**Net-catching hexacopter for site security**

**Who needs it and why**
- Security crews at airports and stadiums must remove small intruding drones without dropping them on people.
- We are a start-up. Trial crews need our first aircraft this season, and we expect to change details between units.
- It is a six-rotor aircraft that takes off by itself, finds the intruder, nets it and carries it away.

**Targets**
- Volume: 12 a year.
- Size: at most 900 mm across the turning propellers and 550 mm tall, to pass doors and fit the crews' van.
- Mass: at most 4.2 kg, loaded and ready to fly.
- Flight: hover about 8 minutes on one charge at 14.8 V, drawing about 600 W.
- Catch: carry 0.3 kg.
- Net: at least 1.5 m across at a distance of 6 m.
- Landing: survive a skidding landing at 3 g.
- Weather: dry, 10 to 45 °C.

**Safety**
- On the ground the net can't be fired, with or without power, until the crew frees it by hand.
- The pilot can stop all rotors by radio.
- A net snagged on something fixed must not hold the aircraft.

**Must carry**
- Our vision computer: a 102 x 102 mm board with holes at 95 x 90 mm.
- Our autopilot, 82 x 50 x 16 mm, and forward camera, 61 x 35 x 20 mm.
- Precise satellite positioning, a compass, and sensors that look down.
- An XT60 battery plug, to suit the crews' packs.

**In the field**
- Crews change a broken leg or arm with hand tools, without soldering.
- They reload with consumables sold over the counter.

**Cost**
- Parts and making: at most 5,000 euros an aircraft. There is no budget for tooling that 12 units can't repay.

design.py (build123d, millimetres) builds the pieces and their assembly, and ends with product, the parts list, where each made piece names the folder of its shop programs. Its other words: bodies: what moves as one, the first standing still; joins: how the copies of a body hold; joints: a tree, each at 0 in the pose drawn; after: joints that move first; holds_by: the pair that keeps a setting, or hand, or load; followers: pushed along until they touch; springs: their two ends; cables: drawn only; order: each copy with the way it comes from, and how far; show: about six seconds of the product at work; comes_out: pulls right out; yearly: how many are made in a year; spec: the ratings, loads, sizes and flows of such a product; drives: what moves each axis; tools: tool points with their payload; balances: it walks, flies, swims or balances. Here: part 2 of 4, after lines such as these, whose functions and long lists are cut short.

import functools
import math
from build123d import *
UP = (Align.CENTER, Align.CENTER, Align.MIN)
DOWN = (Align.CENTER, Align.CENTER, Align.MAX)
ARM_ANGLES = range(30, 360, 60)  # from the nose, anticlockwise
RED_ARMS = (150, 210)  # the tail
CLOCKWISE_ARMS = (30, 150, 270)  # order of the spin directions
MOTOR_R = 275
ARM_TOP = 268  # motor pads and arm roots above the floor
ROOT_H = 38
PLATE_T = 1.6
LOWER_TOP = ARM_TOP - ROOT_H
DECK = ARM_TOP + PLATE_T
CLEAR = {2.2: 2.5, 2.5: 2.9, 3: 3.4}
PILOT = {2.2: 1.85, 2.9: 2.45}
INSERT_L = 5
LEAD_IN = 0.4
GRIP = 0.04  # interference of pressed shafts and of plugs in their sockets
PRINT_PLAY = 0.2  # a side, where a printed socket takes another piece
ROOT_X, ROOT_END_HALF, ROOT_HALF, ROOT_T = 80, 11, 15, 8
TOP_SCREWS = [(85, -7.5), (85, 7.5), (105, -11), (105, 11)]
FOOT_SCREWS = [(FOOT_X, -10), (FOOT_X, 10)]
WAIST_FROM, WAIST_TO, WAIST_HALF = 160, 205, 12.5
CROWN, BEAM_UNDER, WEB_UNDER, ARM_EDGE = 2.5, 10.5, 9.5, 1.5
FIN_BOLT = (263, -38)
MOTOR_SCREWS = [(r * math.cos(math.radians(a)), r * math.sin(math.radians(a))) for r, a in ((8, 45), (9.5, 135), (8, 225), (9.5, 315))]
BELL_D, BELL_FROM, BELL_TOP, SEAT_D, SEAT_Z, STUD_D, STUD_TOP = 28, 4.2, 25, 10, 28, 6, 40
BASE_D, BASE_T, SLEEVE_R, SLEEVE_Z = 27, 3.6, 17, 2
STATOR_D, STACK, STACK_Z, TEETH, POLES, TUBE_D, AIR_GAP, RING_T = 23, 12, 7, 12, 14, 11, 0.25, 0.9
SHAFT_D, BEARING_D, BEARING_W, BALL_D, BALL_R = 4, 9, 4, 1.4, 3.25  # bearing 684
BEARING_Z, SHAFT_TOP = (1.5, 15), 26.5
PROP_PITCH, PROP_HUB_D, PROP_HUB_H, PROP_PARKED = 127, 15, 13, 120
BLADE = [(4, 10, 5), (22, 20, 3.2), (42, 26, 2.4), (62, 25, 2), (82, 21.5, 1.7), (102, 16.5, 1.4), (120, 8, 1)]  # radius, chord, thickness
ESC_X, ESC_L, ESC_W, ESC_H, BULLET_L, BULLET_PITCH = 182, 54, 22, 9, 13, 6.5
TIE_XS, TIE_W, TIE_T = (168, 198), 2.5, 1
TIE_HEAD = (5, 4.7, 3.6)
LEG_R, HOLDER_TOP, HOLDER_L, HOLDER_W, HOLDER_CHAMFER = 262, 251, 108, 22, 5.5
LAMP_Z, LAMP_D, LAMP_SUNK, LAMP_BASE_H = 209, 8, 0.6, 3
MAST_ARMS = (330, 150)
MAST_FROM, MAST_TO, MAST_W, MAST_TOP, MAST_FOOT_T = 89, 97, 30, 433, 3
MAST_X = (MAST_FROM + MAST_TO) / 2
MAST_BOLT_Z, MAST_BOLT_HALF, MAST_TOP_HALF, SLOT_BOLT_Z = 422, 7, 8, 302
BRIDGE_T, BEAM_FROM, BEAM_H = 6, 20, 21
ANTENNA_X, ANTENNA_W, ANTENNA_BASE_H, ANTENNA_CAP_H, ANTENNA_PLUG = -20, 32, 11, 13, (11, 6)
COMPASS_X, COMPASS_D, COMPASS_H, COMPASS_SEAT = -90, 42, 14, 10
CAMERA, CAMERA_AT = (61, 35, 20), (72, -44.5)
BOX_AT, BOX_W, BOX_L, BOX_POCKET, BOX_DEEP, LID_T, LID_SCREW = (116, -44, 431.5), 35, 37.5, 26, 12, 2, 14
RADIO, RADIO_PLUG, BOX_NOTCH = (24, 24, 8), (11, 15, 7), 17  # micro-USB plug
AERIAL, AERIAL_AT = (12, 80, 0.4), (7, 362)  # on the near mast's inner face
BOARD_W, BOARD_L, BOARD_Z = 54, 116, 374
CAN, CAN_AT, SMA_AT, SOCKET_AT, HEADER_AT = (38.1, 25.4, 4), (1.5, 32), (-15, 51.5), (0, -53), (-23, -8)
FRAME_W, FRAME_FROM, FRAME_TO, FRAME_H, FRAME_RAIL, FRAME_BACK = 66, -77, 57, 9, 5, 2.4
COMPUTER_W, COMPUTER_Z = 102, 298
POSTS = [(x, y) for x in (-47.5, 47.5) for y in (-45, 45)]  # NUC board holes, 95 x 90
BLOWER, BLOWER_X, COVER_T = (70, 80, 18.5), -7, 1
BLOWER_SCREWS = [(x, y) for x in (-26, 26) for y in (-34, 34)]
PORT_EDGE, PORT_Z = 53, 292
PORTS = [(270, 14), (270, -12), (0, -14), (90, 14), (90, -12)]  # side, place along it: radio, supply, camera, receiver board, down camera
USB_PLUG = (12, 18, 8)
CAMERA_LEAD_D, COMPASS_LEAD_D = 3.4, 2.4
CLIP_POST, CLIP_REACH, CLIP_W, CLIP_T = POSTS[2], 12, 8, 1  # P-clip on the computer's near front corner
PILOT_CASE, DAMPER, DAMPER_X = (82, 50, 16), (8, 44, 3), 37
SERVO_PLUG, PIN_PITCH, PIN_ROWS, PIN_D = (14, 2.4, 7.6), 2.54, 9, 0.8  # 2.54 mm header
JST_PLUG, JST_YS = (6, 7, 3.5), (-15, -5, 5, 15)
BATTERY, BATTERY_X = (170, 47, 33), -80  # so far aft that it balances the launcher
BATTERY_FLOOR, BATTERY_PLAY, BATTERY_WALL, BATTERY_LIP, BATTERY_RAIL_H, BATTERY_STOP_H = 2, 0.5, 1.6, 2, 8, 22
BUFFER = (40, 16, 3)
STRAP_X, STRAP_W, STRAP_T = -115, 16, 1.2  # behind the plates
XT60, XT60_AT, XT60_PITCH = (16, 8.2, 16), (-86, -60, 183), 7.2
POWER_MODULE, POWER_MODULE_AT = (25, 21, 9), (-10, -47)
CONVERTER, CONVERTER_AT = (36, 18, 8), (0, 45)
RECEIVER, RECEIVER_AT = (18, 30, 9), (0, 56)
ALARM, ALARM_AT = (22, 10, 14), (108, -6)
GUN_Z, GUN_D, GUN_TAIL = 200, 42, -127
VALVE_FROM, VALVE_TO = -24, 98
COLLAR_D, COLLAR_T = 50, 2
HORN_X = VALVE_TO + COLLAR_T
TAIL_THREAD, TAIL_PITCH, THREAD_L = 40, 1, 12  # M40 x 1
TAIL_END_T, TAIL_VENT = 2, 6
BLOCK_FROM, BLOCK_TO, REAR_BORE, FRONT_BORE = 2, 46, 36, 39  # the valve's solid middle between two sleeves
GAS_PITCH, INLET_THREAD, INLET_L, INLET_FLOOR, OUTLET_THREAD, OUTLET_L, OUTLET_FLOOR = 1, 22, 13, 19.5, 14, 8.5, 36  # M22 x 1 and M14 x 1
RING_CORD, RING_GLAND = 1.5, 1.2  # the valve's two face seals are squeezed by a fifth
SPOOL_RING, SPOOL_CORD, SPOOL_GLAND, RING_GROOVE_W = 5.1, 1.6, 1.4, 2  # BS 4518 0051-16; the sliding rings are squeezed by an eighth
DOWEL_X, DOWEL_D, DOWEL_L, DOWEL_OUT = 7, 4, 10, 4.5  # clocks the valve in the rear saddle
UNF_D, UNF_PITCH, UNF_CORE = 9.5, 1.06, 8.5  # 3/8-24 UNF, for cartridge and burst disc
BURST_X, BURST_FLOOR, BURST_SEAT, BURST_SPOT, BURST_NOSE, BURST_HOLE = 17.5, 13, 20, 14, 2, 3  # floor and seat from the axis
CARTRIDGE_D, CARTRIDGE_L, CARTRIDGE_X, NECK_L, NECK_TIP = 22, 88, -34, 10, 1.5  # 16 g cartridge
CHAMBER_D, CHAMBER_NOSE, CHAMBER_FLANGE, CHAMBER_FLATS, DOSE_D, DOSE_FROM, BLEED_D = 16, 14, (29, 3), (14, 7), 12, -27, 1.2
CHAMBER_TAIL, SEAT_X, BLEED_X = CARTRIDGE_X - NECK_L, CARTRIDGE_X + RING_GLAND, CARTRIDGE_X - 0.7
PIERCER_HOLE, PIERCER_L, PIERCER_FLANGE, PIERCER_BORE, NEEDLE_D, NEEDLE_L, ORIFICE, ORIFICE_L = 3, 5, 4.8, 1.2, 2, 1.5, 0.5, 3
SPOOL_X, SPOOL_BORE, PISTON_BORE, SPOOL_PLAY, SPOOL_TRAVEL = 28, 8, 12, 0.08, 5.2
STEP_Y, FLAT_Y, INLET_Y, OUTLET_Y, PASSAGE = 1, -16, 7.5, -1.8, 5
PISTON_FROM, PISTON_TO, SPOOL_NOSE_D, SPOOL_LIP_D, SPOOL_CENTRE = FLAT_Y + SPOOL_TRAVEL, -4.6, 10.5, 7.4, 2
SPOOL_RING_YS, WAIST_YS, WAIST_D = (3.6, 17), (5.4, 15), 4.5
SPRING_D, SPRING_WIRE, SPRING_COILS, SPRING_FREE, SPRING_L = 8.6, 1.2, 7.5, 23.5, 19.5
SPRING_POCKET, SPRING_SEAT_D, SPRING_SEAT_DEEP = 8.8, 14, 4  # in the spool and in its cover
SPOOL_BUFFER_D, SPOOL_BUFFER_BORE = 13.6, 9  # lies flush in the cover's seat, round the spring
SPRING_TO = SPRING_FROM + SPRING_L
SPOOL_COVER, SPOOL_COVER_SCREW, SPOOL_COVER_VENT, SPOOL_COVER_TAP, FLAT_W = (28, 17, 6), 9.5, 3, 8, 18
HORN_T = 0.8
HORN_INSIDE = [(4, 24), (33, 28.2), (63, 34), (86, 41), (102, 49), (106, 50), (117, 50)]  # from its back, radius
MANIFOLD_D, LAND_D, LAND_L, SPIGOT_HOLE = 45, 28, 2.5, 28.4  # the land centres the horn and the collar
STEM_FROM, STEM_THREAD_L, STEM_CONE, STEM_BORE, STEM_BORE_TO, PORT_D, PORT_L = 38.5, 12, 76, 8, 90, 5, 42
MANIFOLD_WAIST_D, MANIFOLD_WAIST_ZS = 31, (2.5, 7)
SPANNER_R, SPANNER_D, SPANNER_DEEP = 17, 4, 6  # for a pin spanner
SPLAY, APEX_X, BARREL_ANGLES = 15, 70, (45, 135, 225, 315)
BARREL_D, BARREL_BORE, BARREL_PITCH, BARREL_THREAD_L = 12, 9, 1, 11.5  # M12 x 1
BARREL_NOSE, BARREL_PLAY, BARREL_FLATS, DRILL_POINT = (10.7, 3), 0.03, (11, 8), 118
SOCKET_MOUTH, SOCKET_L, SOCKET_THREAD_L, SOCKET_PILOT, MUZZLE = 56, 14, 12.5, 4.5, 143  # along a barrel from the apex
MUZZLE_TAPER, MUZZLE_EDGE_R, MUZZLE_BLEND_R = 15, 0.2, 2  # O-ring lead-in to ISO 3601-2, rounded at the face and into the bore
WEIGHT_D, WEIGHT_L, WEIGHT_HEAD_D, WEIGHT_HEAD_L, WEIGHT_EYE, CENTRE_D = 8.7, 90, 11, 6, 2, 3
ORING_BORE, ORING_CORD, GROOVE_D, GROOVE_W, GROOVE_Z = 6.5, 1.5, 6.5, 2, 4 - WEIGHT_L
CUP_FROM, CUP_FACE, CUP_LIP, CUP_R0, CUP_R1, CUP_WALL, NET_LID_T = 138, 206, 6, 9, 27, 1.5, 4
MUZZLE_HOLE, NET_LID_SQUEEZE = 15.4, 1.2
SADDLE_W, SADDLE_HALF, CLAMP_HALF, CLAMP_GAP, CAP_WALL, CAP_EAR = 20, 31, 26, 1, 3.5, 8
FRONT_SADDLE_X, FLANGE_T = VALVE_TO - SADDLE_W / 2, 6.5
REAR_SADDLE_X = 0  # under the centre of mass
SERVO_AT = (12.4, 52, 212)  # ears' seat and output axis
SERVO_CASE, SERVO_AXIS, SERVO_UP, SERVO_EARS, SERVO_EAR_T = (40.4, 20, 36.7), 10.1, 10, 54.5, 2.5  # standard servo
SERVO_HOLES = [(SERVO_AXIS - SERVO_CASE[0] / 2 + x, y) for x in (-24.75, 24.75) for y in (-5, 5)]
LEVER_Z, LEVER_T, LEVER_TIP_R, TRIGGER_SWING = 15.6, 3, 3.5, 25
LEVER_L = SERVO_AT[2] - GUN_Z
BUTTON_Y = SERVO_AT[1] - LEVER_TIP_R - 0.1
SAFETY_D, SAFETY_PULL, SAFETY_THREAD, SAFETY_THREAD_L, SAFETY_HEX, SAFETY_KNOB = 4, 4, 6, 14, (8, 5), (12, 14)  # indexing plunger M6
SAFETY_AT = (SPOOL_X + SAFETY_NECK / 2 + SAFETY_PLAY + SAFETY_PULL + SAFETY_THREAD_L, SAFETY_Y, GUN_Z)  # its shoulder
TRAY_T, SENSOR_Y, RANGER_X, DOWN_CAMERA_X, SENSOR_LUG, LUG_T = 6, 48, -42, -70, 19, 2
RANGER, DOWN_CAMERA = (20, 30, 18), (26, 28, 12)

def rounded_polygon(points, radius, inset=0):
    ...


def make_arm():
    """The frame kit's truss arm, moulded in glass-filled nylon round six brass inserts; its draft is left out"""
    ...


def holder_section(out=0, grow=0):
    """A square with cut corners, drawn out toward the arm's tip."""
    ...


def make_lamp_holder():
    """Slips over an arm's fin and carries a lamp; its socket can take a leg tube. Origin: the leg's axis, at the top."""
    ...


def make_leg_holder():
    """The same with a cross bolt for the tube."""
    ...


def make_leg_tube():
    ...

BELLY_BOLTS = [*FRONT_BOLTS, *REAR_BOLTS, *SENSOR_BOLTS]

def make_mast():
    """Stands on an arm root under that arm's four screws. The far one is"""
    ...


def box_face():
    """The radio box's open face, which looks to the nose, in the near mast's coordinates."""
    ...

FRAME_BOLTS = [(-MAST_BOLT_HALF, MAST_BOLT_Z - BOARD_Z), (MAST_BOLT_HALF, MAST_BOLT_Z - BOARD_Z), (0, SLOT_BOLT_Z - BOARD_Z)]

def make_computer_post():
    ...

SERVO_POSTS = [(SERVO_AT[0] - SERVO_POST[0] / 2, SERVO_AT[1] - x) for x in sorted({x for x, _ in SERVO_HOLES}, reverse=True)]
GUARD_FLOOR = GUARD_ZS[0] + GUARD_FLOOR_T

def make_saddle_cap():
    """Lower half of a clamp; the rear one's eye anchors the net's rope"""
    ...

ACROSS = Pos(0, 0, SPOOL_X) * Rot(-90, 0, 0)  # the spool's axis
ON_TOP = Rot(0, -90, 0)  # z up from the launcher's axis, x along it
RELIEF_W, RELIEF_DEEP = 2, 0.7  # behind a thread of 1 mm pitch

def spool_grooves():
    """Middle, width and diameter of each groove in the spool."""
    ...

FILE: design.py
def make_valve_spool():
    """Shut, it holds the gas in its waist between two equal rings, so the gas doesn't push it. After 2 mm the inner ring leaves its bore, and the gas on the piston helps it open"""
    # The piston runs dry and has no ring: its play vents the barrels while the weights are pushed home
    stem, piston, nose, lip = (SPOOL_BORE - SPOOL_PLAY) / 2, (PISTON_BORE - SPOOL_PLAY) / 2, SPOOL_NOSE_D / 2, SPOOL_LIP_D / 2
    with BuildPart() as spool:
        with BuildSketch(Plane.XZ):
            Polygon((0, SPRING_TO), (SPRING_POCKET / 2, SPRING_TO), (SPRING_POCKET / 2, PISTON_FROM), (piston, PISTON_FROM), (piston, PISTON_TO), (nose, PISTON_TO), (nose, STEP_Y), (stem, STEP_Y),
                    (stem, SPOOL_RING_YS[0]), (lip, SPOOL_RING_YS[0]), (lip, WAIST_YS[1]), (stem, WAIST_YS[1]), (stem, BUTTON_Y - 0.5), (stem - 0.5, BUTTON_Y),
                    (SPOOL_CENTRE / 2, BUTTON_Y), (0, BUTTON_Y - SPOOL_CENTRE / 2 * math.sqrt(3)), align=None)
            for y, width, d in spool_grooves():
                with Locations((d / 2, y)):
                    Rectangle(PISTON_BORE, width, align=(Align.MIN, Align.CENTER), mode=Mode.SUBTRACT)
        revolve(axis=Axis.Z)
    return spool.part


def make_valve_spring():
    """Shot-peened. 28 N as fitted, 64 N with the valve open."""
    with BuildPart() as spring:
        with BuildSketch():
            Circle(SPRING_D / 2)
            Circle(SPRING_D / 2 - SPRING_WIRE, mode=Mode.SUBTRACT)
        extrude(amount=SPRING_L)
    return spring.part


def make_spool_cover():
    """Seats the spring and the spool's buffer, and vents the room behind the piston"""
    with BuildPart() as cover:
        with BuildSketch():
            RectangleRounded(*SPOOL_COVER[:2], 2)
            Circle(SPOOL_COVER_VENT / 2, mode=Mode.SUBTRACT)
            with GridLocations(2 * SPOOL_COVER_SCREW, 0, 2, 1):
                Circle(CLEAR[3] / 2, mode=Mode.SUBTRACT)
        extrude(amount=SPOOL_COVER[2])
        Cylinder(SPRING_SEAT_D / 2, SPRING_SEAT_DEEP, align=UP, mode=Mode.SUBTRACT)
    return cover.part


def make_spool_buffer():
    """Polyurethane, 95 Shore A. Stops the spool that the gas throws open."""
    with BuildPart() as buffer:
        with BuildSketch():
            Circle(SPOOL_BUFFER_D / 2)
            Circle(SPOOL_BUFFER_BORE / 2, mode=Mode.SUBTRACT)
        extrude(amount=SPRING_SEAT_DEEP)
    return buffer.part


def make_gas_chamber():
    """With the valve's port it holds one shot, 7 cm3. The cartridge screws into its tail."""
    r, thread, flange, behind = CHAMBER_D / 2, INLET_THREAD / 2, CHAMBER_FLANGE[0] / 2, BLOCK_FROM - CHAMBER_FLANGE[1]
    with BuildPart() as chamber:
        with BuildSketch(Plane.XZ):
            Polygon((DOSE_D / 2, CHAMBER_NOSE), (thread - 0.7, CHAMBER_NOSE), (thread, CHAMBER_NOSE - 0.7), (thread, BLOCK_FROM + RELIEF_W), (thread - RELIEF_DEEP, BLOCK_FROM + RELIEF_W), (thread - RELIEF_DEEP, BLOCK_FROM),
                    (flange, BLOCK_FROM), (flange, behind), (r, behind), (r, CHAMBER_TAIL + 0.5), (r - 0.5, CHAMBER_TAIL), (UNF_D / 2, CHAMBER_TAIL), (UNF_D / 2, CARTRIDGE_X - NECK_TIP), (UNF_CORE / 2, CARTRIDGE_X - NECK_TIP),
                    (UNF_CORE / 2, SEAT_X), (PIERCER_HOLE / 2, SEAT_X), (PIERCER_HOLE / 2, DOSE_FROM), (DOSE_D / 2, DOSE_FROM), align=None)
        revolve(axis=Axis.Z)
        with Locations((0, 0, CHAMBER_TAIL)), GridLocations(0, CHAMBER_FLATS[0] + r, 1, 2):
            Box(CHAMBER_D, r, CHAMBER_FLATS[1], align=UP, mode=Mode.SUBTRACT)
        with Locations(ON_TOP * Pos(BLEED_X, 0)):
            Cylinder(BLEED_D / 2, CHAMBER_D, align=UP, mode=Mode.SUBTRACT)
    return chamber.part


def make_piercer():
    """Its flange stops the cartridge. Its orifice fills the chamber in a second, and lets the rest of the gas out after a shot with about 1 N of thrust. Origin: under the flange"""
    shank, flange, needle, tip = PIERCER_HOLE / 2 - 0.05, PIERCER_FLANGE / 2, NEEDLE_D / 2, -RING_GLAND - NEEDLE_L
    with BuildPart() as piercer:
        with BuildSketch(Plane.XZ):
            Polygon((ORIFICE / 2, tip), (ORIFICE / 2 + 0.2, tip), (needle, -RING_GLAND), (flange, -RING_GLAND), (flange, 0), (shank, 0), (shank, PIERCER_L),
                    (PIERCER_BORE / 2, PIERCER_L), (PIERCER_BORE / 2, tip + ORIFICE_L), (ORIFICE / 2, tip + ORIFICE_L), align=None)
        revolve(axis=Axis.Z)
    return piercer.part


def horn_mandrel():
    """The horn's inside from the hole outward, as (radius, z): flat back, corner, flare and rim band."""
    corner_z, corner_r = HORN_INSIDE[0]
    flare = [(r, z) for z, r in HORN_INSIDE]
    with BuildLine() as inside:
        Line((SPIGOT_HOLE / 2, HORN_T), (corner_r - 3, HORN_T))
        corner = TangentArc((corner_r - 3, HORN_T), (corner_r, corner_z), tangent=(1, 0))
        Spline(*flare[:-1], tangents=((0.12, 1), (0, 1)))
        Line(flare[-2], flare[-1])
    return inside.line


def make_horn():
    inside = horn_mandrel()
    corner_z, corner_r = HORN_INSIDE[0]
    hole, mouth = SPIGOT_HOLE / 2, HORN_INSIDE[-1]
    flare = inside.edges().filter_by(GeomType.BSPLINE)[0]
    outside = [flare @ (k / 16) + (flare % (k / 16)).cross(Vector(0, 0, 1)) * HORN_T for k in range(17)]
    with BuildPart() as horn:
        with BuildSketch(Plane.XZ):
            with BuildLine():
                add(inside)
                Polyline((hole, HORN_T), (hole, 0), (corner_r - 3, 0))
                TangentArc((corner_r - 3, 0), outside[0], tangent=(1, 0))
                Spline(*outside)
                Polyline(outside[-1], (mouth[1] + HORN_T, mouth[0]), (mouth[1], mouth[0]))
            make_face()
        revolve(axis=Axis.Z)
    return horn.part


def make_recoil_collar():
    """Gripped between valve and horn; its rim hands the recoil, 350 N on a hot day, to the front saddle's face"""
    with BuildPart() as collar:
        with BuildSketch():
            Circle(COLLAR_D / 2)
            Circle(SPIGOT_HOLE / 2, mode=Mode.SUBTRACT)
        extrude(amount=COLLAR_T)
    return collar.part


def barrel_axis(angle, along=0, origin_x=0):
    """A place on a barrel's axis, so far from the point where the four meet."""
    return Pos(0, 0, APEX_X - origin_x) * Rot(0, 0, angle) * Rot(0, SPLAY, 0) * Pos(0, 0, along)


MANIFOLD_X = HORN_X + HORN_T
POINT_SLOPE = math.tan(math.radians(90 - DRILL_POINT / 2))


def manifold_face(r):
    """Height of the manifold's coned front, which is square to the barrels."""
    return APEX_X - MANIFOLD_X + SOCKET_MOUTH / math.cos(math.radians(SPLAY)) - r * math.tan(math.radians(SPLAY))


def make_manifold():
    """Its stem screws into the valve through the horn's back, and shares the gas among four barrels. Each socket is reamed at its mouth and ends in a cone"""
    r, stem, land, core = MANIFOLD_D / 2, OUTLET_THREAD / 2, LAND_D / 2, (BARREL_D - BARREL_PITCH) / 2
    tip, cone, bore_to = STEM_FROM - MANIFOLD_X, STEM_CONE - MANIFOLD_X, STEM_BORE_TO - MANIFOLD_X
    with BuildPart() as manifold:
        with BuildSketch(Plane.XZ):
            Polygon((0, bore_to + STEM_BORE / 2 * POINT_SLOPE), (STEM_BORE / 2, bore_to), (STEM_BORE / 2, tip), (stem - 0.7, tip), (stem, tip + 0.7), (stem, cone), (land - 1, -LAND_L - 1), (land, -LAND_L), (land, 0), (r - 1, 0), (r, 1),
                    (r, manifold_face(r)), (6, manifold_face(6)), (0, manifold_face(6)), align=None)
            with Locations((MANIFOLD_WAIST_D / 2, MANIFOLD_WAIST_ZS[0])):
                Rectangle(r, MANIFOLD_WAIST_ZS[1] - MANIFOLD_WAIST_ZS[0], align=Align.MIN, mode=Mode.SUBTRACT)
        revolve(axis=Axis.Z)
        with Locations(*[barrel_axis(a, SOCKET_MOUTH + 1, MANIFOLD_X) for a in BARREL_ANGLES]):
            Cylinder(BARREL_D / 2, SOCKET_THREAD_L + 1, align=DOWN, mode=Mode.SUBTRACT)
            for drill, depth in ((core, SOCKET_L + 1), (PORT_D / 2, PORT_L + 1)):
                Cylinder(drill, depth, align=DOWN, mode=Mode.SUBTRACT)
                with Locations((0, 0, -depth)):
                    Cone(0, drill, drill * POINT_SLOPE, align=DOWN, mode=Mode.SUBTRACT)
        with Locations((0, 0, manifold_face(SPANNER_R) - SPANNER_DEEP)), PolarLocations(SPANNER_R, 2):
            Cylinder(SPANNER_D / 2, 2 * SPANNER_DEEP, align=UP, mode=Mode.SUBTRACT)
    return manifold.part


BREECH_R = BARREL_BORE / 2 + 0.2  # where the coned breech ends
BARREL_L = MUZZLE - SOCKET_MOUTH + SOCKET_L + ((BARREL_D - BARREL_PITCH) / 2 - BREECH_R) * POINT_SLOPE
MUZZLE_TAPER_L = LEAD_IN / math.tan(math.radians(MUZZLE_TAPER))


def make_barrel():
    """Reamed for the weight's O-ring. Its breech seats in the socket's cone and its shank in the reamed mouth, which aims it within 0.2 deg."""
    r, bore, nose = (BARREL_D - BARREL_PLAY) / 2, BARREL_BORE / 2, BARREL_NOSE[0] / 2
    with BuildPart() as barrel:
        with BuildSketch(Plane.XZ) as section:
            Polygon((bore, 0), (BREECH_R, 0), (nose, (nose - BREECH_R) * POINT_SLOPE), (nose, BARREL_NOSE[1]), (r, BARREL_NOSE[1] + r - nose), (r, BARREL_L - 0.3), (r - 0.3, BARREL_L),
                    (bore + LEAD_IN, BARREL_L), (bore, BARREL_L - MUZZLE_TAPER_L), align=None)
            fillet(section.vertices().group_by(Axis.Y)[-1].sort_by(Axis.X)[0], MUZZLE_EDGE_R)
            fillet(section.vertices().group_by(Axis.X)[0].sort_by(Axis.Y)[-1], MUZZLE_BLEND_R)
        revolve(axis=Axis.Z)
        with Locations((0, 0, BARREL_L)), GridLocations(0, BARREL_FLATS[0] + r, 1, 2):
            Box(BARREL_D, r, BARREL_FLATS[1], align=DOWN, mode=Mode.SUBTRACT)
    return barrel.part


def make_weight():
    """Nearly as long as its barrel, so that the gas drives it over 86 mm; it takes one corner of the net. Origin: under its head"""
    r, head, groove = WEIGHT_D / 2, WEIGHT_HEAD_D / 2, GROOVE_W / 2
    with BuildPart() as weight:
        with BuildSketch(Plane.XZ):
            Polygon((0, CENTRE_D / 2 * math.sqrt(3) - WEIGHT_L), (CENTRE_D / 2, -WEIGHT_L), (r - 0.6, -WEIGHT_L), (r, 0.6 - WEIGHT_L), (r, GROOVE_Z - groove), (GROOVE_D / 2, GROOVE_Z - groove),
                    (GROOVE_D / 2, GROOVE_Z + groove), (r, GROOVE_Z + groove), (r, 0), (head, 0), (head, WEIGHT_HEAD_L - 1), (head - 1, WEIGHT_HEAD_L), (0, WEIGHT_HEAD_L), align=None)
        revolve(axis=Axis.Z)
        with Locations((0, 0, WEIGHT_HEAD_L / 2)):
            Cylinder(WEIGHT_EYE / 2, 2 * WEIGHT_HEAD_D, rotation=(0, 90, 0), mode=Mode.SUBTRACT)
    return weight.part


TAIL_L = VALVE_FROM - GUN_TAIL


def make_tail_tube():
    """Covers the cartridge and screws onto the valve; behind the thread it is bored out to save weight. Origin: its mouth."""
    r, bore = GUN_D / 2, TAIL_THREAD / 2
    with BuildPart() as tube:
        with BuildSketch(Plane.XZ):
            Polygon((0, -TAIL_L), (r - 1.5, -TAIL_L), (r, 1.5 - TAIL_L), (r, -0.3), (r - 0.3, 0), (bore, 0), (bore, TAIL_END_T - TAIL_L), (0, TAIL_END_T - TAIL_L), align=None)
        revolve(axis=Axis.Z)
        Cylinder(TAIL_VENT / 2, TAIL_L, align=DOWN, mode=Mode.SUBTRACT)
    return tube.part


def make_net_cup():
    """Goes in straight over the fitted barrels, closes the horn's mouth and holds the folded net. Origin: the back of its face"""
    rim, depth = HORN_INSIDE[-1][1] - PRINT_PLAY, CUP_FACE - CUP_FROM
    with BuildPart() as cup:
        with BuildSketch(Plane.XZ):
            Polygon((0, -depth - CUP_WALL), (CUP_R0 + CUP_WALL, -depth - CUP_WALL), (CUP_R1 + CUP_WALL, 0), (rim - LEAD_IN, 0), (rim, LEAD_IN), (rim, CUP_LIP), (rim - CUP_WALL, CUP_LIP), (rim - CUP_WALL, CUP_WALL),
                    (CUP_R1 + CUP_WALL, CUP_WALL), (CUP_R1 + CUP_WALL, CUP_LIP), (CUP_R1, CUP_LIP), (CUP_R1, 0), (CUP_R0, -depth), (0, -depth), align=None)
        revolve(axis=Axis.Z)
        with PolarLocations((CUP_FACE - APEX_X) * math.tan(math.radians(SPLAY)), len(BARREL_ANGLES), BARREL_ANGLES[0]):
            Cylinder(MUZZLE_HOLE / 2, 2 * CUP_LIP, mode=Mode.SUBTRACT)
    return cup.part


def make_net_lid():
    """Foam plug, squeezed into the cup; the cords and the rope pass its notches"""
    with BuildPart() as lid:
        with BuildSketch():
            Circle(CUP_R1 + NET_LID_SQUEEZE)
            with Locations(*[Rot(0, 0, a) * Pos(CUP_R1 - 1, 0) for a in (0, *BARREL_ANGLES)]):
                SlotOverall(14, 4, mode=Mode.SUBTRACT)
        extrude(amount=NET_LID_T)
    return lid.part


def pad(length, width, thickness, radius=1):
    with BuildPart() as block:
        with BuildSketch():
            RectangleRounded(length, width, radius)
        extrude(amount=thickness)
    return block.part


def make_damper():
    """Adhesive foam under the autopilot"""
    return pad(*DAMPER)


def make_battery_buffer():
    """Adhesive foam on the tray's stop, which the recoil throws the pack against"""
    return pad(*BUFFER, 3)


# Bought units
def make_motor_base():
    with BuildPart() as base:
        Cylinder(BASE_D / 2, BASE_T, align=UP)
        chamfer(base.edges().group_by(Axis.Z)[0], 0.6)
        with Locations((-SLEEVE_R + 2.5, 0, SLEEVE_Z)):
            Box(5, 8.4, 3.2)  # sleeve round the three leads
        Cylinder(TUBE_D / 2, STACK_Z + STACK, align=UP)
        Cylinder(BEARING_D / 2 - 0.7, STACK_Z + STACK, align=UP, mode=Mode.SUBTRACT)
        Cylinder(BEARING_D / 2, BEARING_Z[0] + BEARING_W, align=UP, mode=Mode.SUBTRACT)
        with Locations((0, 0, BEARING_Z[1])):
            Cylinder(BEARING_D / 2, BEARING_W, align=UP, mode=Mode.SUBTRACT)
        with BuildSketch():
            with Locations(*MOTOR_SCREWS):
                Circle(1.5)
            with PolarLocations(9.3, 4):
                SlotOverall(7, 3.6, rotation=90)
        extrude(amount=BASE_T, mode=Mode.SUBTRACT)
    return base.part


@functools.cache
def make_motor_stator():
    with BuildPart() as stator:
        with BuildSketch(Plane.XY.offset(STACK_Z)):
            Circle(STATOR_D / 2)
            Circle(STATOR_D / 2 - 0.9, mode=Mode.SUBTRACT)
            with PolarLocations(STATOR_D / 2, TEETH, 180 / TEETH):
                Rectangle(3, 1.3, mode=Mode.SUBTRACT)
            with PolarLocations(8.5, TEETH):
                Rectangle(5, 1.8)
            Circle(6.8)
            Circle(TUBE_D / 2, mode=Mode.SUBTRACT)
        extrude(amount=STACK)
    return stator.part


def make_motor_winding():
    with BuildPart() as winding:
        with BuildSketch(Plane.XY.offset(STACK_Z - 1.8)):
            with PolarLocations(0, TEETH):
                Polygon((7, -1.6), (10.2, -2.4), (10.2, 2.4), (7, 1.6), align=None)
        extrude(amount=STACK + 3.6)
        with BuildSketch(Plane.XY.offset(STACK_Z - 2.4)):  # the links from coil to coil
            Circle(8.4)
            Circle(7.4, mode=Mode.SUBTRACT)
        extrude(amount=1)
        with Locations((0, 0, STACK_Z)), PolarLocations(8.5, TEETH):
            Box(5, 1.8, STACK, align=UP, mode=Mode.SUBTRACT)
    return winding.part


def make_motor_magnets():
    inner, outer = STATOR_D / 2 + AIR_GAP, BELL_D / 2 - RING_T
    with BuildPart() as magnets:
        with BuildSketch(Plane.XY.offset(STACK_Z)):
            Circle(outer)
            Circle(inner, mode=Mode.SUBTRACT)
        extrude(amount=STACK + 1)
        with Locations((0, 0, STACK_Z)), PolarLocations(outer, POLES):
            Box(4, 1, STACK, align=UP, mode=Mode.SUBTRACT)
    return magnets.part


def make_motor_bell():
    """With the right-hand M6 x 1 stud of an anticlockwise rotor."""
    r, hub, bore = BELL_D / 2, BEARING_Z[1] + BEARING_W, (SHAFT_D - GRIP) / 2
    with BuildPart() as bell:
        with BuildSketch(Plane.XZ):
            with BuildLine():
                Polyline((r - 2, BELL_TOP), (SEAT_D / 2 + 1.5, BELL_TOP + 0.8), (SEAT_D / 2, SEAT_Z - 1), (SEAT_D / 2, SEAT_Z), (STUD_D / 2, SEAT_Z), (STUD_D / 2, STUD_TOP - 0.7), (STUD_D / 2 - 0.7, STUD_TOP),
                         (0, STUD_TOP), (0, SHAFT_TOP), (bore, SHAFT_TOP), (bore, hub), (2.7, hub), (2.7, hub + 0.6), (4.5, BELL_TOP - 2),
                         (r - 2, BELL_TOP - 2), (r - RING_T, BELL_TOP - 3.5), (r - RING_T, BELL_FROM), (r, BELL_FROM), (r, BELL_TOP - 4.8), (r - 0.25, BELL_TOP - 4.6), (r, BELL_TOP - 4.4), (r, BELL_TOP - 2))
                TangentArc((r, BELL_TOP - 2), (r - 2, BELL_TOP), tangent=(0, 1))
            make_face()
        revolve(axis=Axis.Z)
        with BuildSketch(Plane.XY.offset(BELL_TOP - 3)):
            with PolarLocations(9.3, 6):
                SlotOverall(6.4, 3.8, rotation=90)
        extrude(amount=5, mode=Mode.SUBTRACT)
    return bell.part


def make_left_hand_motor_bell():
    """With the left-hand stud of a clockwise rotor, told by the dimple in its end"""
    plain = make_motor_bell()
    with BuildPart() as bell:
        add(plain)
        with Locations((0, 0, STUD_TOP)):
            Hole(1.2, 1)
    return bell.part


def make_motor_shaft():
    with BuildPart() as shaft:
        with BuildSketch(Plane.XZ):
            Polygon((0, 0.1), (SHAFT_D / 2, 0.1), (SHAFT_D / 2, BEARING_Z[0] - 0.6), (1.6, BEARING_Z[0] - 0.6), (1.6, BEARING_Z[0]), (SHAFT_D / 2, BEARING_Z[0]),
                    (SHAFT_D / 2, SHAFT_TOP - 0.3), (SHAFT_D / 2 - 0.3, SHAFT_TOP), (0, SHAFT_TOP), align=None)
        revolve(axis=Axis.Z)
    return shaft.part


def make_motor_clip():
    with BuildPart() as clip:
        with BuildSketch(Plane.XY.offset(BEARING_Z[0] - 0.6)):
            Circle(2.8)
            Circle(1.6, mode=Mode.SUBTRACT)
            with Locations((2, 0)):
                Rectangle(4, 2.6, mode=Mode.SUBTRACT)
        extrude(amount=0.6)
    return clip.part


def make_bearing_outer():
    """Outer ring, its two shields and the row of balls as one"""
    with BuildPart() as ring:
        with BuildSketch(Plane.XZ):
            Polygon((BEARING_D / 2, 0), (BEARING_D / 2, BEARING_W), (3.8, BEARING_W), (3.8, BEARING_W - 0.2), (2.95, BEARING_W - 0.2), (2.95, BEARING_W - 0.5), (3.8, BEARING_W - 0.5),
                    (3.8, 0.5), (2.95, 0.5), (2.95, 0.2), (3.8, 0.2), (3.8, 0), align=None)
        revolve(axis=Axis.Z)
        with Locations((0, 0, BEARING_W / 2)), PolarLocations(BALL_R, 7, 10):
            Sphere(BALL_D / 2, rotation=(0, 0, 180))
    return ring.part


def make_bearing_inner():
    with BuildPart() as ring:
        with BuildSketch(Plane.XZ):
            Polygon((SHAFT_D / 2, 0), (2.8, 0), (2.8, BEARING_W), (SHAFT_D / 2, BEARING_W), align=None)
            with Locations((BALL_R, BEARING_W / 2)):
                Circle(BALL_D / 2 + 0.03, mode=Mode.SUBTRACT)
        revolve(axis=Axis.Z)
    return ring.part


@functools.cache
def make_anticlockwise_propeller():
    """Self-tightening, M6 x 1. Origin: the motor's seat"""
    with BuildPart() as blade:
        for r, chord, thickness in BLADE:
            twist = min(math.degrees(math.atan(PROP_PITCH / (2 * math.pi * r))), 28)
            with BuildSketch(Plane.YZ.offset(r)):
                with BuildLine(mode=Mode.PRIVATE) as aerofoil:
                    Spline((chord / 2, 0), (chord / 6, 0.8 * thickness), (-chord / 2, 0))
                    Spline((-chord / 2, 0), (chord / 6, -0.2 * thickness), (chord / 2, 0))
                make_face([Pos(0, PROP_HUB_H / 2 - 1) * Rot(0, 0, twist) * e for e in aerofoil.edges()])
        loft()
    with BuildPart() as propeller:
        with BuildSketch(Plane.XZ):
            with BuildLine():
                Polyline((0, PROP_HUB_H + 5), (0, 0), (PROP_HUB_D / 2, 0), (PROP_HUB_D / 2, PROP_HUB_H - 1))
                TangentArc((PROP_HUB_D / 2, PROP_HUB_H - 1), (0, PROP_HUB_H + 5), tangent=(-0.2, 1))
            make_face()
        revolve(axis=Axis.Z)
        with PolarLocations(0, 2, 90):
            add(blade.part)
        Cylinder(STUD_D / 2, STUD_TOP - SEAT_Z + 2, align=UP, mode=Mode.SUBTRACT)
    return propeller.part


def make_clockwise_propeller():
    other = make_anticlockwise_propeller()
    with BuildPart() as propeller:
        add(mirror(other, Plane.YZ, mode=Mode.PRIVATE))
    return propeller.part

def make_speed_controller():
    """Origin: the middle of the face that lies against the arm."""
    with BuildPart() as case:
        Box(ESC_L, ESC_W, ESC_H, align=DOWN)
        fillet(case.edges().filter_by(Axis.Z), 3)
        fillet(case.edges().group_by(Axis.Z)[0], 1.5)
        with BuildSketch(Plane.YZ.offset(ESC_L / 2)):  # three 3.5 mm bullet plugs in their sleeves
            with Locations(*[(k * BULLET_PITCH, -ESC_H / 2) for k in (-1, 0, 1)]):
                Circle(2.5)
        extrude(amount=BULLET_L)
    return case.part


def make_arm_tie():
    """Drawn round an arm and its speed controller. Origin: on the arm's top level, as the arm's."""
    under = -BEAM_UNDER - ESC_H
    loop = rounded_polygon([(-WAIST_HALF, CROWN), (-WAIST_HALF, -BEAM_UNDER - 2), (-ESC_W / 2, under), (ESC_W / 2, under), (WAIST_HALF, -BEAM_UNDER - 2), (WAIST_HALF, CROWN)], ARM_EDGE)
    with BuildPart() as tie:
        with BuildSketch(Plane.YZ):
            add(loop)
            offset(amount=TIE_T)
            add(loop, mode=Mode.SUBTRACT)
        extrude(amount=TIE_W / 2, both=True)
        with Locations((0, ESC_W / 2 - 3, under - TIE_T / 2)):
            Box(*TIE_HEAD, align=DOWN)
    return tie.part


def make_holder_tie():
    outer, inner = holder_section(grow=TIE_T), holder_section()
    with BuildPart() as tie:
        with BuildSketch():
            add(outer)
            with Locations((-HOLDER_W / 2 - TIE_HEAD[2] / 2, 0)):
                RectangleRounded(TIE_HEAD[2], TIE_HEAD[0], 0.8)
            add(inner, mode=Mode.SUBTRACT)
        extrude(amount=TIE_W / 2, both=True)
    return tie.part


def make_cable_clip():
    """Drawn round the camera's and the compass's leads, whose slack it keeps out of the propellers. Origin: under its screw hole"""
    with BuildPart() as clip:
        with BuildSketch(Plane.YZ):
            Rectangle(CLIP_REACH, 2 * CLIP_T, align=(Align.MAX, Align.MIN))
            with Locations((-CLIP_REACH, CLIP_T + CAMERA_LEAD_D / 2)):
                SlotOverall(CAMERA_LEAD_D + COMPASS_LEAD_D + 2 * CLIP_T, CAMERA_LEAD_D + 2 * CLIP_T)
                SlotOverall(CAMERA_LEAD_D + COMPASS_LEAD_D, CAMERA_LEAD_D, mode=Mode.SUBTRACT)
        extrude(amount=CLIP_W / 2, both=True)
        Cylinder(CLIP_W / 2, 2 * CLIP_T, align=UP)
        Hole(CLEAR[3] / 2)
    return clip.part


def make_lamp():
    with BuildPart() as lamp:
        with BuildSketch(Plane.XZ):
            with BuildLine():
                Polyline((0, LAMP_BASE_H + 6), (0, 0), (LAMP_D / 2, 0), (LAMP_D / 2, LAMP_BASE_H), (3, LAMP_BASE_H), (3, LAMP_BASE_H + 3))
                TangentArc((3, LAMP_BASE_H + 3), (0, LAMP_BASE_H + 6), tangent=(0, 1))
            make_face()
        revolve(axis=Axis.Z)
    return lamp.part


def cased(length, width, height, radius):
    """A small module in its case or sleeve, standing on z = 0."""
    with BuildPart() as case:
        Box(length, width, height, align=UP)
        fillet(case.edges().filter_by(Axis.Z), radius)
        fillet(case.edges().group_by(Axis.Z)[-1], radius / 2)
    return case.part


def make_battery():
    with BuildPart() as pack:
        Box(*BATTERY, align=UP)
        fillet(pack.edges(), 3)
    return pack.part


def make_battery_strap():
    """Round the pack and its tray, in the open between the red arms. Origin: under the tray"""
    rail, half, top = BATTERY[1] / 2 + BATTERY_PLAY + BATTERY_WALL, BATTERY[1] / 2, BATTERY_FLOOR + BATTERY[2]
    with BuildPart() as strap:
        with BuildSketch(Plane.YZ) as loop:
            Polygon((-rail, 0), (rail, 0), (rail, BATTERY_RAIL_H), (half, top - 6), (half, top), (-half, top), (-half, top - 6), (-rail, BATTERY_RAIL_H), align=None)
            fillet(loop.vertices().group_by(Axis.Y)[-1], 3)
            inside = loop.sketch_local
            offset(amount=STRAP_T)
            add(inside, mode=Mode.SUBTRACT)
        extrude(amount=STRAP_W / 2, both=True)
    return strap.part


def xt60_outline(inset=0):
    with BuildSketch() as outline:
        Rectangle(XT60[1] - 2 * inset, XT60[2] - 2 * inset)
        chamfer(outline.vertices().group_by(Axis.Y)[-1], 2.2)  # the key
    return outline.sketch


def make_battery_plug():
    """XT60, female, on the battery's leads. Origin: where the halves meet."""
    whole, nose = xt60_outline(), xt60_outline(1)
    with BuildPart() as plug:
        extrude(Plane.YZ * whole, amount=XT60[0] / 2, dir=(-1, 0, 0))
        extrude(Plane.YZ * nose, amount=XT60[0] / 2 - 1, dir=(1, 0, 0))
    return plug.part


def make_supply_plug():
    """XT60, male, on the power module's leads."""
    whole, nose = xt60_outline(), xt60_outline(1 + GRIP / 2)
    with BuildPart() as plug:
        extrude(Plane.YZ * whole, amount=XT60[0] - 4, dir=(1, 0, 0))
        extrude(Plane.YZ * nose, amount=XT60[0] / 2 - 1, dir=(1, 0, 0), mode=Mode.SUBTRACT)
    return plug.part


def make_power_module():
    return cased(*POWER_MODULE, 3)


def make_converter():
    return cased(*CONVERTER, 3)


def make_radio_receiver():
    return cased(*RECEIVER, 2)


def make_telemetry_radio():
    """With its micro-USB socket in the lower edge"""
    case = cased(*RADIO, 4)
    with BuildPart() as radio:
        add(case)
        with Locations((0, -RADIO[1] / 2, RADIO[2] / 2)):
            Box(6.9 - GRIP, 10, 1.8 - GRIP, mode=Mode.SUBTRACT)
    return radio.part


def make_radio_plug():
    """Micro-USB. Origin: the socket's mouth"""
    with BuildPart() as plug:
        Box(*RADIO_PLUG, align=(Align.CENTER, Align.MAX, Align.CENTER))
        fillet(plug.edges().filter_by(Axis.Y), 2)
        Box(6.9, 5, 1.8, align=(Align.CENTER, Align.MIN, Align.CENTER))
    return plug.part


def make_telemetry_aerial():
    return pad(*AERIAL)


def make_battery_alarm():
    with BuildPart() as alarm:
        Box(ALARM[0], ALARM[2], ALARM[1], align=UP)
        fillet(alarm.edges().group_by(Axis.Z)[-1].filter_by(Axis.X), 6)
        with Locations((0, 0, ALARM[1])):
            Hole(1, 2)
    return alarm.part


PLUG_SUNK = 3  # how far a signal plug stands in its socket


def make_autopilot():
    """Servo header at the tail, four keyed sockets at the nose"""
    length, width, height = PILOT_CASE
    with BuildPart() as case:
        Box(length, width, height, align=UP)
        fillet(case.edges().filter_by(Axis.Z), 2.5)
        chamfer(case.edges().group_by(Axis.Z)[-1], 1.5)
        with Locations((-length / 2, 0, height / 2)):
            Box(2 * PLUG_SUNK, PIN_ROWS * PIN_PITCH + 0.4, SERVO_PLUG[2] + 0.4, mode=Mode.SUBTRACT)
        with BuildSketch(Plane.YZ.offset(PLUG_SUNK - length / 2)):
            with Locations((0, height / 2)), GridLocations(PIN_PITCH, PIN_PITCH, PIN_ROWS, 3):
                Circle(PIN_D / 2)
        extrude(amount=-6)
        with Locations(*[(length / 2, y, height / 2) for y in JST_YS]):
            Box(2 * PLUG_SUNK, JST_PLUG[1] - GRIP, JST_PLUG[2] - GRIP, mode=Mode.SUBTRACT)
        with Locations((12, 0, height)):
            Hole(4, 0.6)  # status lamp
    return case.part


def make_servo_plug():
    with BuildPart() as plug:
        Box(*SERVO_PLUG, align=(Align.MAX, Align.CENTER, Align.CENTER))
        chamfer(plug.edges().filter_by(Axis.X).group_by(Axis.Y)[0], 0.5)  # the key
        with BuildSketch(Plane.YZ):
            with GridLocations(0, PIN_PITCH, 1, 3):
                Circle((PIN_D - GRIP) / 2)
        extrude(amount=-7, mode=Mode.SUBTRACT)
    return plug.part


def make_signal_plug():
    with BuildPart() as plug:
        Box(*JST_PLUG, align=(Align.MIN, Align.CENTER, Align.CENTER))
        with Locations((JST_PLUG[0] - 1.25, 0, JST_PLUG[2] / 2)):
            Box(2.5, 3, 1, align=UP)  # the latch
    return plug.part


def port_place(side, along):
    """A socket's mouth under the computer's edge, x outward, about the board's underside."""
    return Rot(0, 0, side) * Pos(PORT_EDGE, along, PORT_Z - COMPUTER_Z)


def make_computer_board():
    with BuildPart() as board:
        with BuildSketch():
            RectangleRounded(COMPUTER_W, COMPUTER_W, 2)
            with Locations(*POSTS):
                Circle(CLEAR[3] / 2, mode=Mode.SUBTRACT)
            with Locations((BLOWER_X, 0)), Locations(*BLOWER_SCREWS):
                Circle(CLEAR[2.2] / 2, mode=Mode.SUBTRACT)
        extrude(amount=PLATE_T)
        with Locations((-4, -16)):
            Box(68, 30, 5, align=DOWN)  # memory
        with Locations((-4, 20)):
            Box(70, 22, 4, align=DOWN)  # solid-state disc
    return board.part


def make_computer_ports():
    """The socket housings along three edges under the board, and one more on top of it."""
    with BuildPart() as ports:
        for side, width, depth in ((270, 52, 16), (90, 52, 16), (0, 78, 10)):
            with Locations(Rot(0, 0, side) * Pos(PORT_EDGE - depth / 2, 0)):
                Box(depth, width, 11, align=DOWN)
        with Locations((35, -37), (35, 37)):
            Box(20, 4, 2, align=DOWN)
        with Locations((0, -PORT_EDGE + 1)):
            Box(52, 2, PLATE_T + 1, align=UP)
        with Locations((0, -PORT_EDGE + 6, PLATE_T)):
            Box(52, 12, 12.5, align=UP)
        with Locations(*[(x, -PORT_EDGE, PLATE_T + 6.5) for x in (-14, 12)]):
            Box(14, 12, 6, mode=Mode.SUBTRACT)  # screen and network sockets
        with Locations(*[port_place(*p) for p in PORTS]):
            Box(18, 12 - GRIP, 4.5 - GRIP, mode=Mode.SUBTRACT)  # USB-A
    return ports.part


def make_computer_blower():
    with BuildPart() as blower:
        with BuildSketch():
            RectangleRounded(BLOWER[0], BLOWER[1], 10)
        extrude(amount=BLOWER[2])
        with Locations(*BLOWER_SCREWS):
            Cylinder(PILOT[2.2] / 2, 7, align=UP, mode=Mode.SUBTRACT)
        with Locations((0, 0, BLOWER[2])):
            Cylinder(28, 11, align=DOWN, mode=Mode.SUBTRACT)
            with Locations((BLOWER[0] / 4, 0, -6)):
                Box(BLOWER[0] / 2, 40, 5, align=DOWN, mode=Mode.SUBTRACT)  # outlet to the fins
        with Locations((0, 0, BLOWER[2] - 11)):
            Cylinder(11, 9, align=UP)
            with PolarLocations(18, 17):
                Box(16, 0.8, 8, rotation=(0, 0, 15), align=UP)
    return blower.part


def make_computer_cover():
    with BuildPart() as cover:
        with BuildSketch():
            RectangleRounded(BLOWER[0], BLOWER[1], 10)
            Circle(20, mode=Mode.SUBTRACT)
        extrude(amount=COVER_T)
    return cover.part


def make_computer_fins():
    with BuildPart() as fins:
        Box(20, 72, 14, align=(Align.MIN, Align.CENTER, Align.MIN))
        with Locations((10, 0, 3)), GridLocations(0, 3.2, 1, 22):
            Box(20, 2.4, 11, align=UP, mode=Mode.SUBTRACT)
    return fins.part


def make_usb_plug():
    """Angled USB-A: its cable leaves along +y."""
    with BuildPart() as plug:
        Box(*USB_PLUG, align=(Align.MIN, Align.CENTER, Align.CENTER))
        fillet(plug.edges().filter_by(Axis.Y), 2)
        Box(9, 12, 4.5, align=(Align.MAX, Align.CENTER, Align.CENTER))
    return plug.part


def make_front_camera():
    length, width, height = CAMERA
    with BuildPart() as camera:
        Box(length, width, height, align=UP)
        fillet(camera.edges().filter_by(Axis.Z), 4)
        fillet(camera.edges().group_by(Axis.Z)[-1], 2)
        with BuildSketch(Plane.YZ.offset(length / 2)):
            with Locations((0, height / 2)):
                Circle(7)
                Circle(4.5, mode=Mode.SUBTRACT)
        extrude(amount=2)
        with Locations((-12, 0, height)), GridLocations(10, 0, 3, 1):
            Cylinder(3, 0.6, align=UP)  # buttons
        with Locations((16, 0, height)), GridLocations(3, 0, 5, 1):
            Box(1.5, 22, 0.8, align=DOWN, mode=Mode.SUBTRACT)  # cooling ribs
        with BuildSketch(Plane.XZ.offset(width / 2)):  # status window in the near side
            with Locations((length / 2 - 6, height / 2 + 1)):
                SlotOverall(10, 3, rotation=90)
        extrude(amount=-0.6, mode=Mode.SUBTRACT)
        with Locations((-length / 2, 0, height / 2)):
            Box(14, 10, 7, align=(Align.MAX, Align.CENTER, Align.CENTER))  # its cable's plug
    return camera.part


def make_antenna_base():
    with BuildPart() as base:
        with BuildSketch():
            RectangleRounded(ANTENNA_W, ANTENNA_W, 3)
        extrude(amount=ANTENNA_BASE_H)
        with Locations(ANTENNA_PLUG):
            Cylinder(3.5, BRIDGE_T + 11, align=DOWN)  # coaxial socket
    return base.part


def make_antenna_cap():
    return cased(ANTENNA_W, ANTENNA_W, ANTENNA_CAP_H, 3)


def make_compass():
    with BuildPart() as puck:
        Cylinder(COMPASS_D / 2, COMPASS_H, align=UP)
        fillet(puck.edges().group_by(Axis.Z)[-1], 6)
    return puck.part


def make_shield_can():
    with BuildPart() as can:
        Box(*CAN, align=UP)
        Box(CAN[0] - 0.6, CAN[1] - 0.6, CAN[2] - 0.3, align=UP, mode=Mode.SUBTRACT)
    return can.part


SMA_H = 16


def make_antenna_socket():
    """Upright SMA socket and its cable's screwed-on plug as one"""
    with BuildPart() as socket:
        Box(6.4, 6.4, 2, align=UP)
        Cylinder(3.1, SMA_H - 3, align=UP)
        Cylinder(2, SMA_H, align=UP)
        with BuildSketch(Plane.XY.offset(6)):
            RegularPolygon(4, 6, major_radius=False)
        extrude(amount=6)
    return socket.part


def sensor(length, width, height):
    """A case that hangs by two lugs."""
    with BuildPart() as case:
        Box(length, width, height, align=DOWN)
        fillet(case.edges().filter_by(Axis.Z), 2.5)
        with BuildSketch():
            SlotCenterToCenter(2 * SENSOR_LUG, 7, rotation=90)
            with GridLocations(0, 2 * SENSOR_LUG, 1, 2):
                Circle(CLEAR[2.2] / 2, mode=Mode.SUBTRACT)
        extrude(amount=-LUG_T)
    return case.part


def make_rangefinder():
    case = sensor(*RANGER)
    with BuildPart() as ranger:
        add(case)
        with Locations((0, 0, -RANGER[2])), GridLocations(0, 14, 1, 2):
            Cylinder(6, 5, align=DOWN)
            with Locations((0, 0, -5)):
                Cylinder(4.8, 2, align=UP, mode=Mode.SUBTRACT)
    return ranger.part


def make_down_camera():
    case = sensor(*DOWN_CAMERA)
    with BuildPart() as camera:
        add(case)
        with Locations((0, 0, -DOWN_CAMERA[2])):
            Cylinder(7, 14, align=DOWN)
            with Locations((0, 0, -14)):
                Cylinder(5, 1.5, align=UP, mode=Mode.SUBTRACT)
    return camera.part


def make_burst_disc():
    """Its nose holds a copper disc on the port's floor, and its head vents sideways. Origin: the nose"""
    head = BURST_SEAT - BURST_FLOOR + 0.5
    with BuildPart() as plug:
        Cylinder(UNF_CORE / 2 - 0.2, head, align=UP)
        with Locations((0, 0, head)):
            Cylinder(UNF_D / 2, head - BURST_NOSE - 0.3, align=DOWN)
        with BuildSketch(Plane.XY.offset(head)):
            RegularPolygon(5.5, 6, major_radius=False, rotation=30)
        extrude(amount=5)
        with Locations((0, 0, head + 2)):
            Cylinder(1, BURST_SPOT, rotation=(90, 0, 0), mode=Mode.SUBTRACT)
    return plug.part


def make_safety_body():
    """Origin: under its shoulder"""
    with BuildPart() as body:
        Cylinder(SAFETY_THREAD / 2, SAFETY_THREAD_L, align=DOWN)
        chamfer(body.edges().sort_by(Axis.Z)[0], LEAD_IN)
        with BuildSketch():
            RegularPolygon(SAFETY_HEX[0] / 2, 6, major_radius=False)
        extrude(amount=SAFETY_HEX[1])
        Hole(SAFETY_D / 2 + 0.03)
    return body.part


def make_safety_pin():
    """With its knob. The plunger's spring holds it in."""
    with BuildPart() as pin:
        with Locations((0, 0, SAFETY_HEX[1])):
            Cylinder(SAFETY_D / 2, SAFETY_HEX[1] + SAFETY_THREAD_L + SAFETY_PULL, align=DOWN)
            Cone(SAFETY_HEX[0] / 2, SAFETY_KNOB[0] / 2, SAFETY_KNOB[1], align=UP)
        chamfer(pin.edges().sort_by(Axis.Z)[0], 0.2)
        fillet(pin.edges().sort_by(Axis.Z)[-1], 2)
    return pin.part


def make_cartridge():
    """Origin: its mouth, as pierced"""
    r = CARTRIDGE_D / 2
    with BuildPart() as cartridge:
        with BuildSketch(Plane.XZ):
            with BuildLine():
                Polyline((0, -CARTRIDGE_L), (0, -NEEDLE_L - 1), (NEEDLE_D / 2, -NEEDLE_L - 1), (NEEDLE_D / 2, 0), (UNF_CORE / 2 - 0.1, 0), (UNF_CORE / 2 - 0.1, -NECK_TIP), (UNF_D / 2, -NECK_TIP), (UNF_D / 2, -NECK_L - 2))
                Spline((UNF_D / 2, -NECK_L - 2), (r, -NECK_L - 16), tangents=((0.2, -1), (0, -1)))
                Line((r, -NECK_L - 16), (r, r - CARTRIDGE_L))
                TangentArc((r, r - CARTRIDGE_L), (0, -CARTRIDGE_L), tangent=(0, -1))
            make_face()
        revolve(axis=Axis.Z)
    return cartridge.part


def make_net():
    """The net and its rope, folded into the cup"""
    with BuildPart() as pack:
        with Locations((0, 0, CUP_FROM - CUP_FACE)):
            Cone(CUP_R0 - 0.3, CUP_R1 - 0.3, CUP_FACE - CUP_FROM, align=UP)
    return pack.part


def o_ring(bore, cord):
    with BuildPart() as ring:
        Torus((bore + cord) / 2, cord / 2)
    return ring.part


def make_servo_case():
    """Origin: under its ears, on the output's axis"""
    length, width, height = SERVO_CASE
    with BuildPart() as case:
        with Locations((SERVO_AXIS - length / 2, 0, SERVO_UP)):
            Box(length, width, height, align=DOWN)
        fillet(case.edges().filter_by(Axis.Z), 1)
        with BuildSketch():
            with Locations((SERVO_AXIS - length / 2, 0)):
                RectangleRounded(SERVO_EARS, width, 1.6)
            with Locations(*SERVO_HOLES):
                Circle(1.6, mode=Mode.SUBTRACT)
        extrude(amount=SERVO_EAR_T)
        with Locations((0, 0, SERVO_UP)):
            Cylinder(6.5, 1.6, align=UP)
            Cylinder(3.1, 4, mode=Mode.SUBTRACT)
    return case.part


def make_servo_lever():
    """The output's spline with a single-arm horn screwed on"""
    with BuildPart() as lever:
        with Locations((0, 0, SERVO_UP - 2)):
            Cylinder(2.95, LEVER_Z - SERVO_UP + 2, align=UP)
        with BuildSketch(Plane.XY.offset(LEVER_Z)):
            Circle(4.2)
            with Locations((0, LEVER_L / 2)):
                Rectangle(5, LEVER_L)
            with Locations((0, LEVER_L)):
                Circle(LEVER_TIP_R)
        extrude(amount=LEVER_T / 2, both=True)
        with Locations((0, 0, LEVER_Z + LEVER_T / 2)):
            Cylinder(2.7, 1.5, align=UP)
    return lever.part


# Standard parts
def cap_screw(d, length):
    head, key = {2.5: (4.5, 2), 3: (5.5, 2.5)}[d]
    with BuildPart() as screw:
        Cylinder(head / 2, d, align=UP)
        chamfer(screw.edges().group_by(Axis.Z)[-1], d / 12)
        Cylinder(d / 2, length, align=DOWN)
        chamfer(screw.edges().group_by(Axis.Z)[0], d * 0.12)
        with BuildSketch(Plane.XY.offset(d)):
            RegularPolygon(key / 2, 6, major_radius=False)
        extrude(amount=-0.55 * d, mode=Mode.SUBTRACT)
    return screw.part


def button_screw(length):
    """M3."""
    with BuildPart() as screw:
        with BuildSketch(Plane.XZ):
            with BuildLine():
                Polyline((1.3, 1.65), (0, 1.65), (0, -length), (1.15, -length), (1.5, 0.35 - length), (1.5, 0), (2.85, 0), (2.85, 0.35))
                RadiusArc((2.85, 0.35), (1.3, 1.65), -3.3)
            make_face()
        revolve(axis=Axis.Z)
        with BuildSketch(Plane.XY.offset(1.65)):
            RegularPolygon(1, 6, major_radius=False)
        extrude(amount=-1.1, mode=Mode.SUBTRACT)
    return screw.part


def tapping_screw(d, length):
    head, high = {2.2: (4.2, 1.8), 2.9: (5.5, 2.4)}[d]
    with BuildPart() as screw:
        with BuildSketch(Plane.XZ):
            Polygon((0, -length), (0.1 * d, -length), (d / 2, 0.8 * d - length), (d / 2, 0), (head / 2, 0), (head / 2, 0.58 * high), (head / 3, high), (0, high), align=None)
        revolve(axis=Axis.Z)
        with Locations((0, 0, high)), PolarLocations(0, 2, 0, 180):
            Box(head / 2, d / 4, high / 2, align=DOWN, mode=Mode.SUBTRACT)
    return screw.part


def heat_insert(d, length=INSERT_L):
    with BuildPart() as insert:
        Cylinder(d / 2 + 0.5, length, align=DOWN)
        Cylinder(d / 2, length, align=DOWN, mode=Mode.SUBTRACT)
    return insert.part


def make_dowel():
    with BuildPart() as dowel:
        Cylinder(DOWEL_D / 2, DOWEL_L, align=UP)
        chamfer(dowel.edges().filter_by(GeomType.CIRCLE), LEAD_IN)
    return dowel.part


def make_lock_nut():
    """M3, with a nylon ring."""
    with BuildPart() as nut:
        with BuildSketch():
            RegularPolygon(2.75, 6, major_radius=False)
            Circle(1.5, mode=Mode.SUBTRACT)
        extrude(amount=2.4)
        with Locations((0, 0, 2.4)):
            Cone(2.6, 2.2, 1.6, align=UP)
        Cylinder(1.5, 4, align=UP, mode=Mode.SUBTRACT)
    return nut.part


# Places
FLIP = Rot(180, 0, 0)
GUN = Pos(0, 0, GUN_Z) * Rot(0, 90, 0)
SERVO = Plane(SERVO_AT, (0, -1, 0), (1, 0, 0)).location
SPOOL = GUN * ACROSS
SAFETY = Pos(SAFETY_AT) * Rot(0, 90, 0)
NEAR_MAST = Rot(0, 0, MAST_ARMS[0])
BOX_FACE = NEAR_MAST * box_face().location
RADIO_SOCKET = BOX_FACE * Pos(0, -RADIO[1] / 2, RADIO[2] / 2 - BOX_DEEP)
AERIAL_PLACE = NEAR_MAST * Plane((MAST_FROM, *AERIAL_AT), (0, -1, 0), (-1, 0, 0)).location
FRAME = NEAR_MAST * Plane((-MAST_FROM, 0, BOARD_Z), (0, 1, 0), (1, 0, 0)).location
BOARD_TOP = FRAME * Pos(0, 0, FRAME_H + PLATE_T)
BRIDGE = NEAR_MAST * Pos(0, 0, MAST_TOP)
COMPUTER = Pos(0, 0, COMPUTER_Z)
CLIP = COMPUTER * Pos(*CLIP_POST, PLATE_T)
PILOT_Z = DECK + DAMPER[2]
PLUG_Z = PILOT_Z + PILOT_CASE[2] / 2
SADDLE_XS = (FRONT_SADDLE_X, REAR_SADDLE_X)
WHITE_ARMS = [a for a in ARM_ANGLES if a not in RED_ARMS]
ANTICLOCKWISE_ARMS = [a for a in ARM_ANGLES if a not in CLOCKWISE_ARMS]


def on_arm(angle, x=0, y=0, z=0):
    return Rot(0, 0, angle) * Pos(x, y, ARM_TOP + z)


def on_leg(angle, z, x=0, y=0):
    return Rot(0, 0, angle) * Pos(LEG_R + x, y, z)


def pin_y(row):
    return (row - (PIN_ROWS - 1) / 2) * PIN_PITCH


MOTORS = [on_arm(a, MOTOR_R) for a in ARM_ANGLES]
PROPELLERS = {a: on_arm(a, MOTOR_R, 0, SEAT_Z) * Rot(0, 0, PROP_PARKED - 90 - a) for a in ARM_ANGLES}
BARRELS = [GUN * barrel_axis(a, MUZZLE) for a in BARREL_ANGLES]
USB_PLUGS = [COMPUTER * port_place(*p) * Rot(turn, 0, 0) for p, turn in zip(PORTS, (0, 180, 0, 0, 180))]
ALARM_PLACE = on_arm(RED_ARMS[1], ALARM_AT[0], ROOT_HALF, ALARM_AT[1] - 3) * Rot(-90, 0, 0)
TOP_JOINTS = [(a, x, y) for a in ARM_ANGLES for x, y in TOP_SCREWS]
FOOT_JOINTS = [on_arm(a, x, y, -ROOT_H) * FLIP for a in ARM_ANGLES for x, y in FOOT_SCREWS]

# Each M3 insert: its group, the piece that it is melted into, and its mouth with z toward the screw's head
M3_JOINTS = [
    *[("belly", "Battery tray-1", Pos(x, y, LOWER_TOP) * FLIP) for x, y in BELLY_BOLTS],
    *[("guard", "Rear saddle-1", Pos(x, y, GUARD_FLOOR) * FLIP) for x, y in SERVO_POSTS],
    *[("post foot", f"Computer post-{k}", Pos(x, y, DECK) * FLIP) for k, (x, y) in enumerate(POSTS, 1)],
    *[("post head", f"Computer post-{k}", Pos(x, y, COMPUTER_Z)) for k, (x, y) in enumerate(POSTS, 1)],
    *[("bridge", f"Mast-{k}", Rot(0, 0, a) * Pos(MAST_X, s * MAST_TOP_HALF, MAST_TOP)) for k, a in enumerate(MAST_ARMS, 1) for s in (1, -1)],
    *[("box", "Radio box-1", NEAR_MAST * Pos(MAST_TO, s * MAST_BOLT_HALF, MAST_BOLT_Z) * Rot(0, -90, 0)) for s in (1, -1)],
    *[("frame", "Receiver frame-1", FRAME * Pos(x, y) * FLIP) for x, y in FRAME_BOLTS],
    *[("clamp", name, Pos(x, s * CLAMP_HALF, GUN_Z + CLAMP_GAP / 2) * FLIP) for name, x in zip(("Front saddle-1", "Rear saddle-1"), SADDLE_XS) for s in (1, -1)],
]


def m3_heads(group, grip):
    return [place * Pos(0, 0, grip) for g, _, place in M3_JOINTS if g == group]


if __name__ == "__main__":
    arm, lamp_holder, leg_holder, tube = make_arm(), make_lamp_holder(), make_leg_holder(), make_leg_tube()
    mast, post, cap, barrel, weight, damper = make_mast(), make_computer_post(), make_saddle_cap(), make_barrel(), make_weight(), make_damper()
    base, stator, winding, magnets, bell = make_motor_base(), make_motor_stator(), make_motor_winding(), make_motor_magnets(), make_motor_bell()
    left_bell, shaft, clip, outer_ring, inner_ring = make_left_hand_motor_bell(), make_motor_shaft(), make_motor_clip(), make_bearing_outer(), make_bearing_inner()
    left, right, controller, lamp = make_clockwise_propeller(), make_anticlockwise_propeller(), make_speed_controller(), make_lamp()
    arm_tie, holder_tie, ring, spool_ring = make_arm_tie(), make_holder_tie(), o_ring(ORING_BORE, ORING_CORD), o_ring(SPOOL_RING, SPOOL_CORD)
    servo_plug, signal_plug, usb_plug = make_servo_plug(), make_signal_plug(), make_usb_plug()
    small_insert, insert, nut = heat_insert(2.5), heat_insert(3), make_lock_nut()
    m25x6, m25x10, m3x6, m3x8, m3x10, m3x12, m3x16, m3x20 = (cap_screw(*s) for s in ((2.5, 6), (2.5, 10), (3, 6), (3, 8), (3, 10), (3, 12), (3, 16), (3, 20)))
    small_tapping, tapping, short_button, button, long_button = tapping_screw(2.2, 6.5), tapping_screw(2.9, 9.5), button_screw(8), button_screw(10), button_screw(12)
    fin_x, fin_z = FIN_BOLT[0] - LEG_R, ARM_TOP + FIN_BOLT[1]
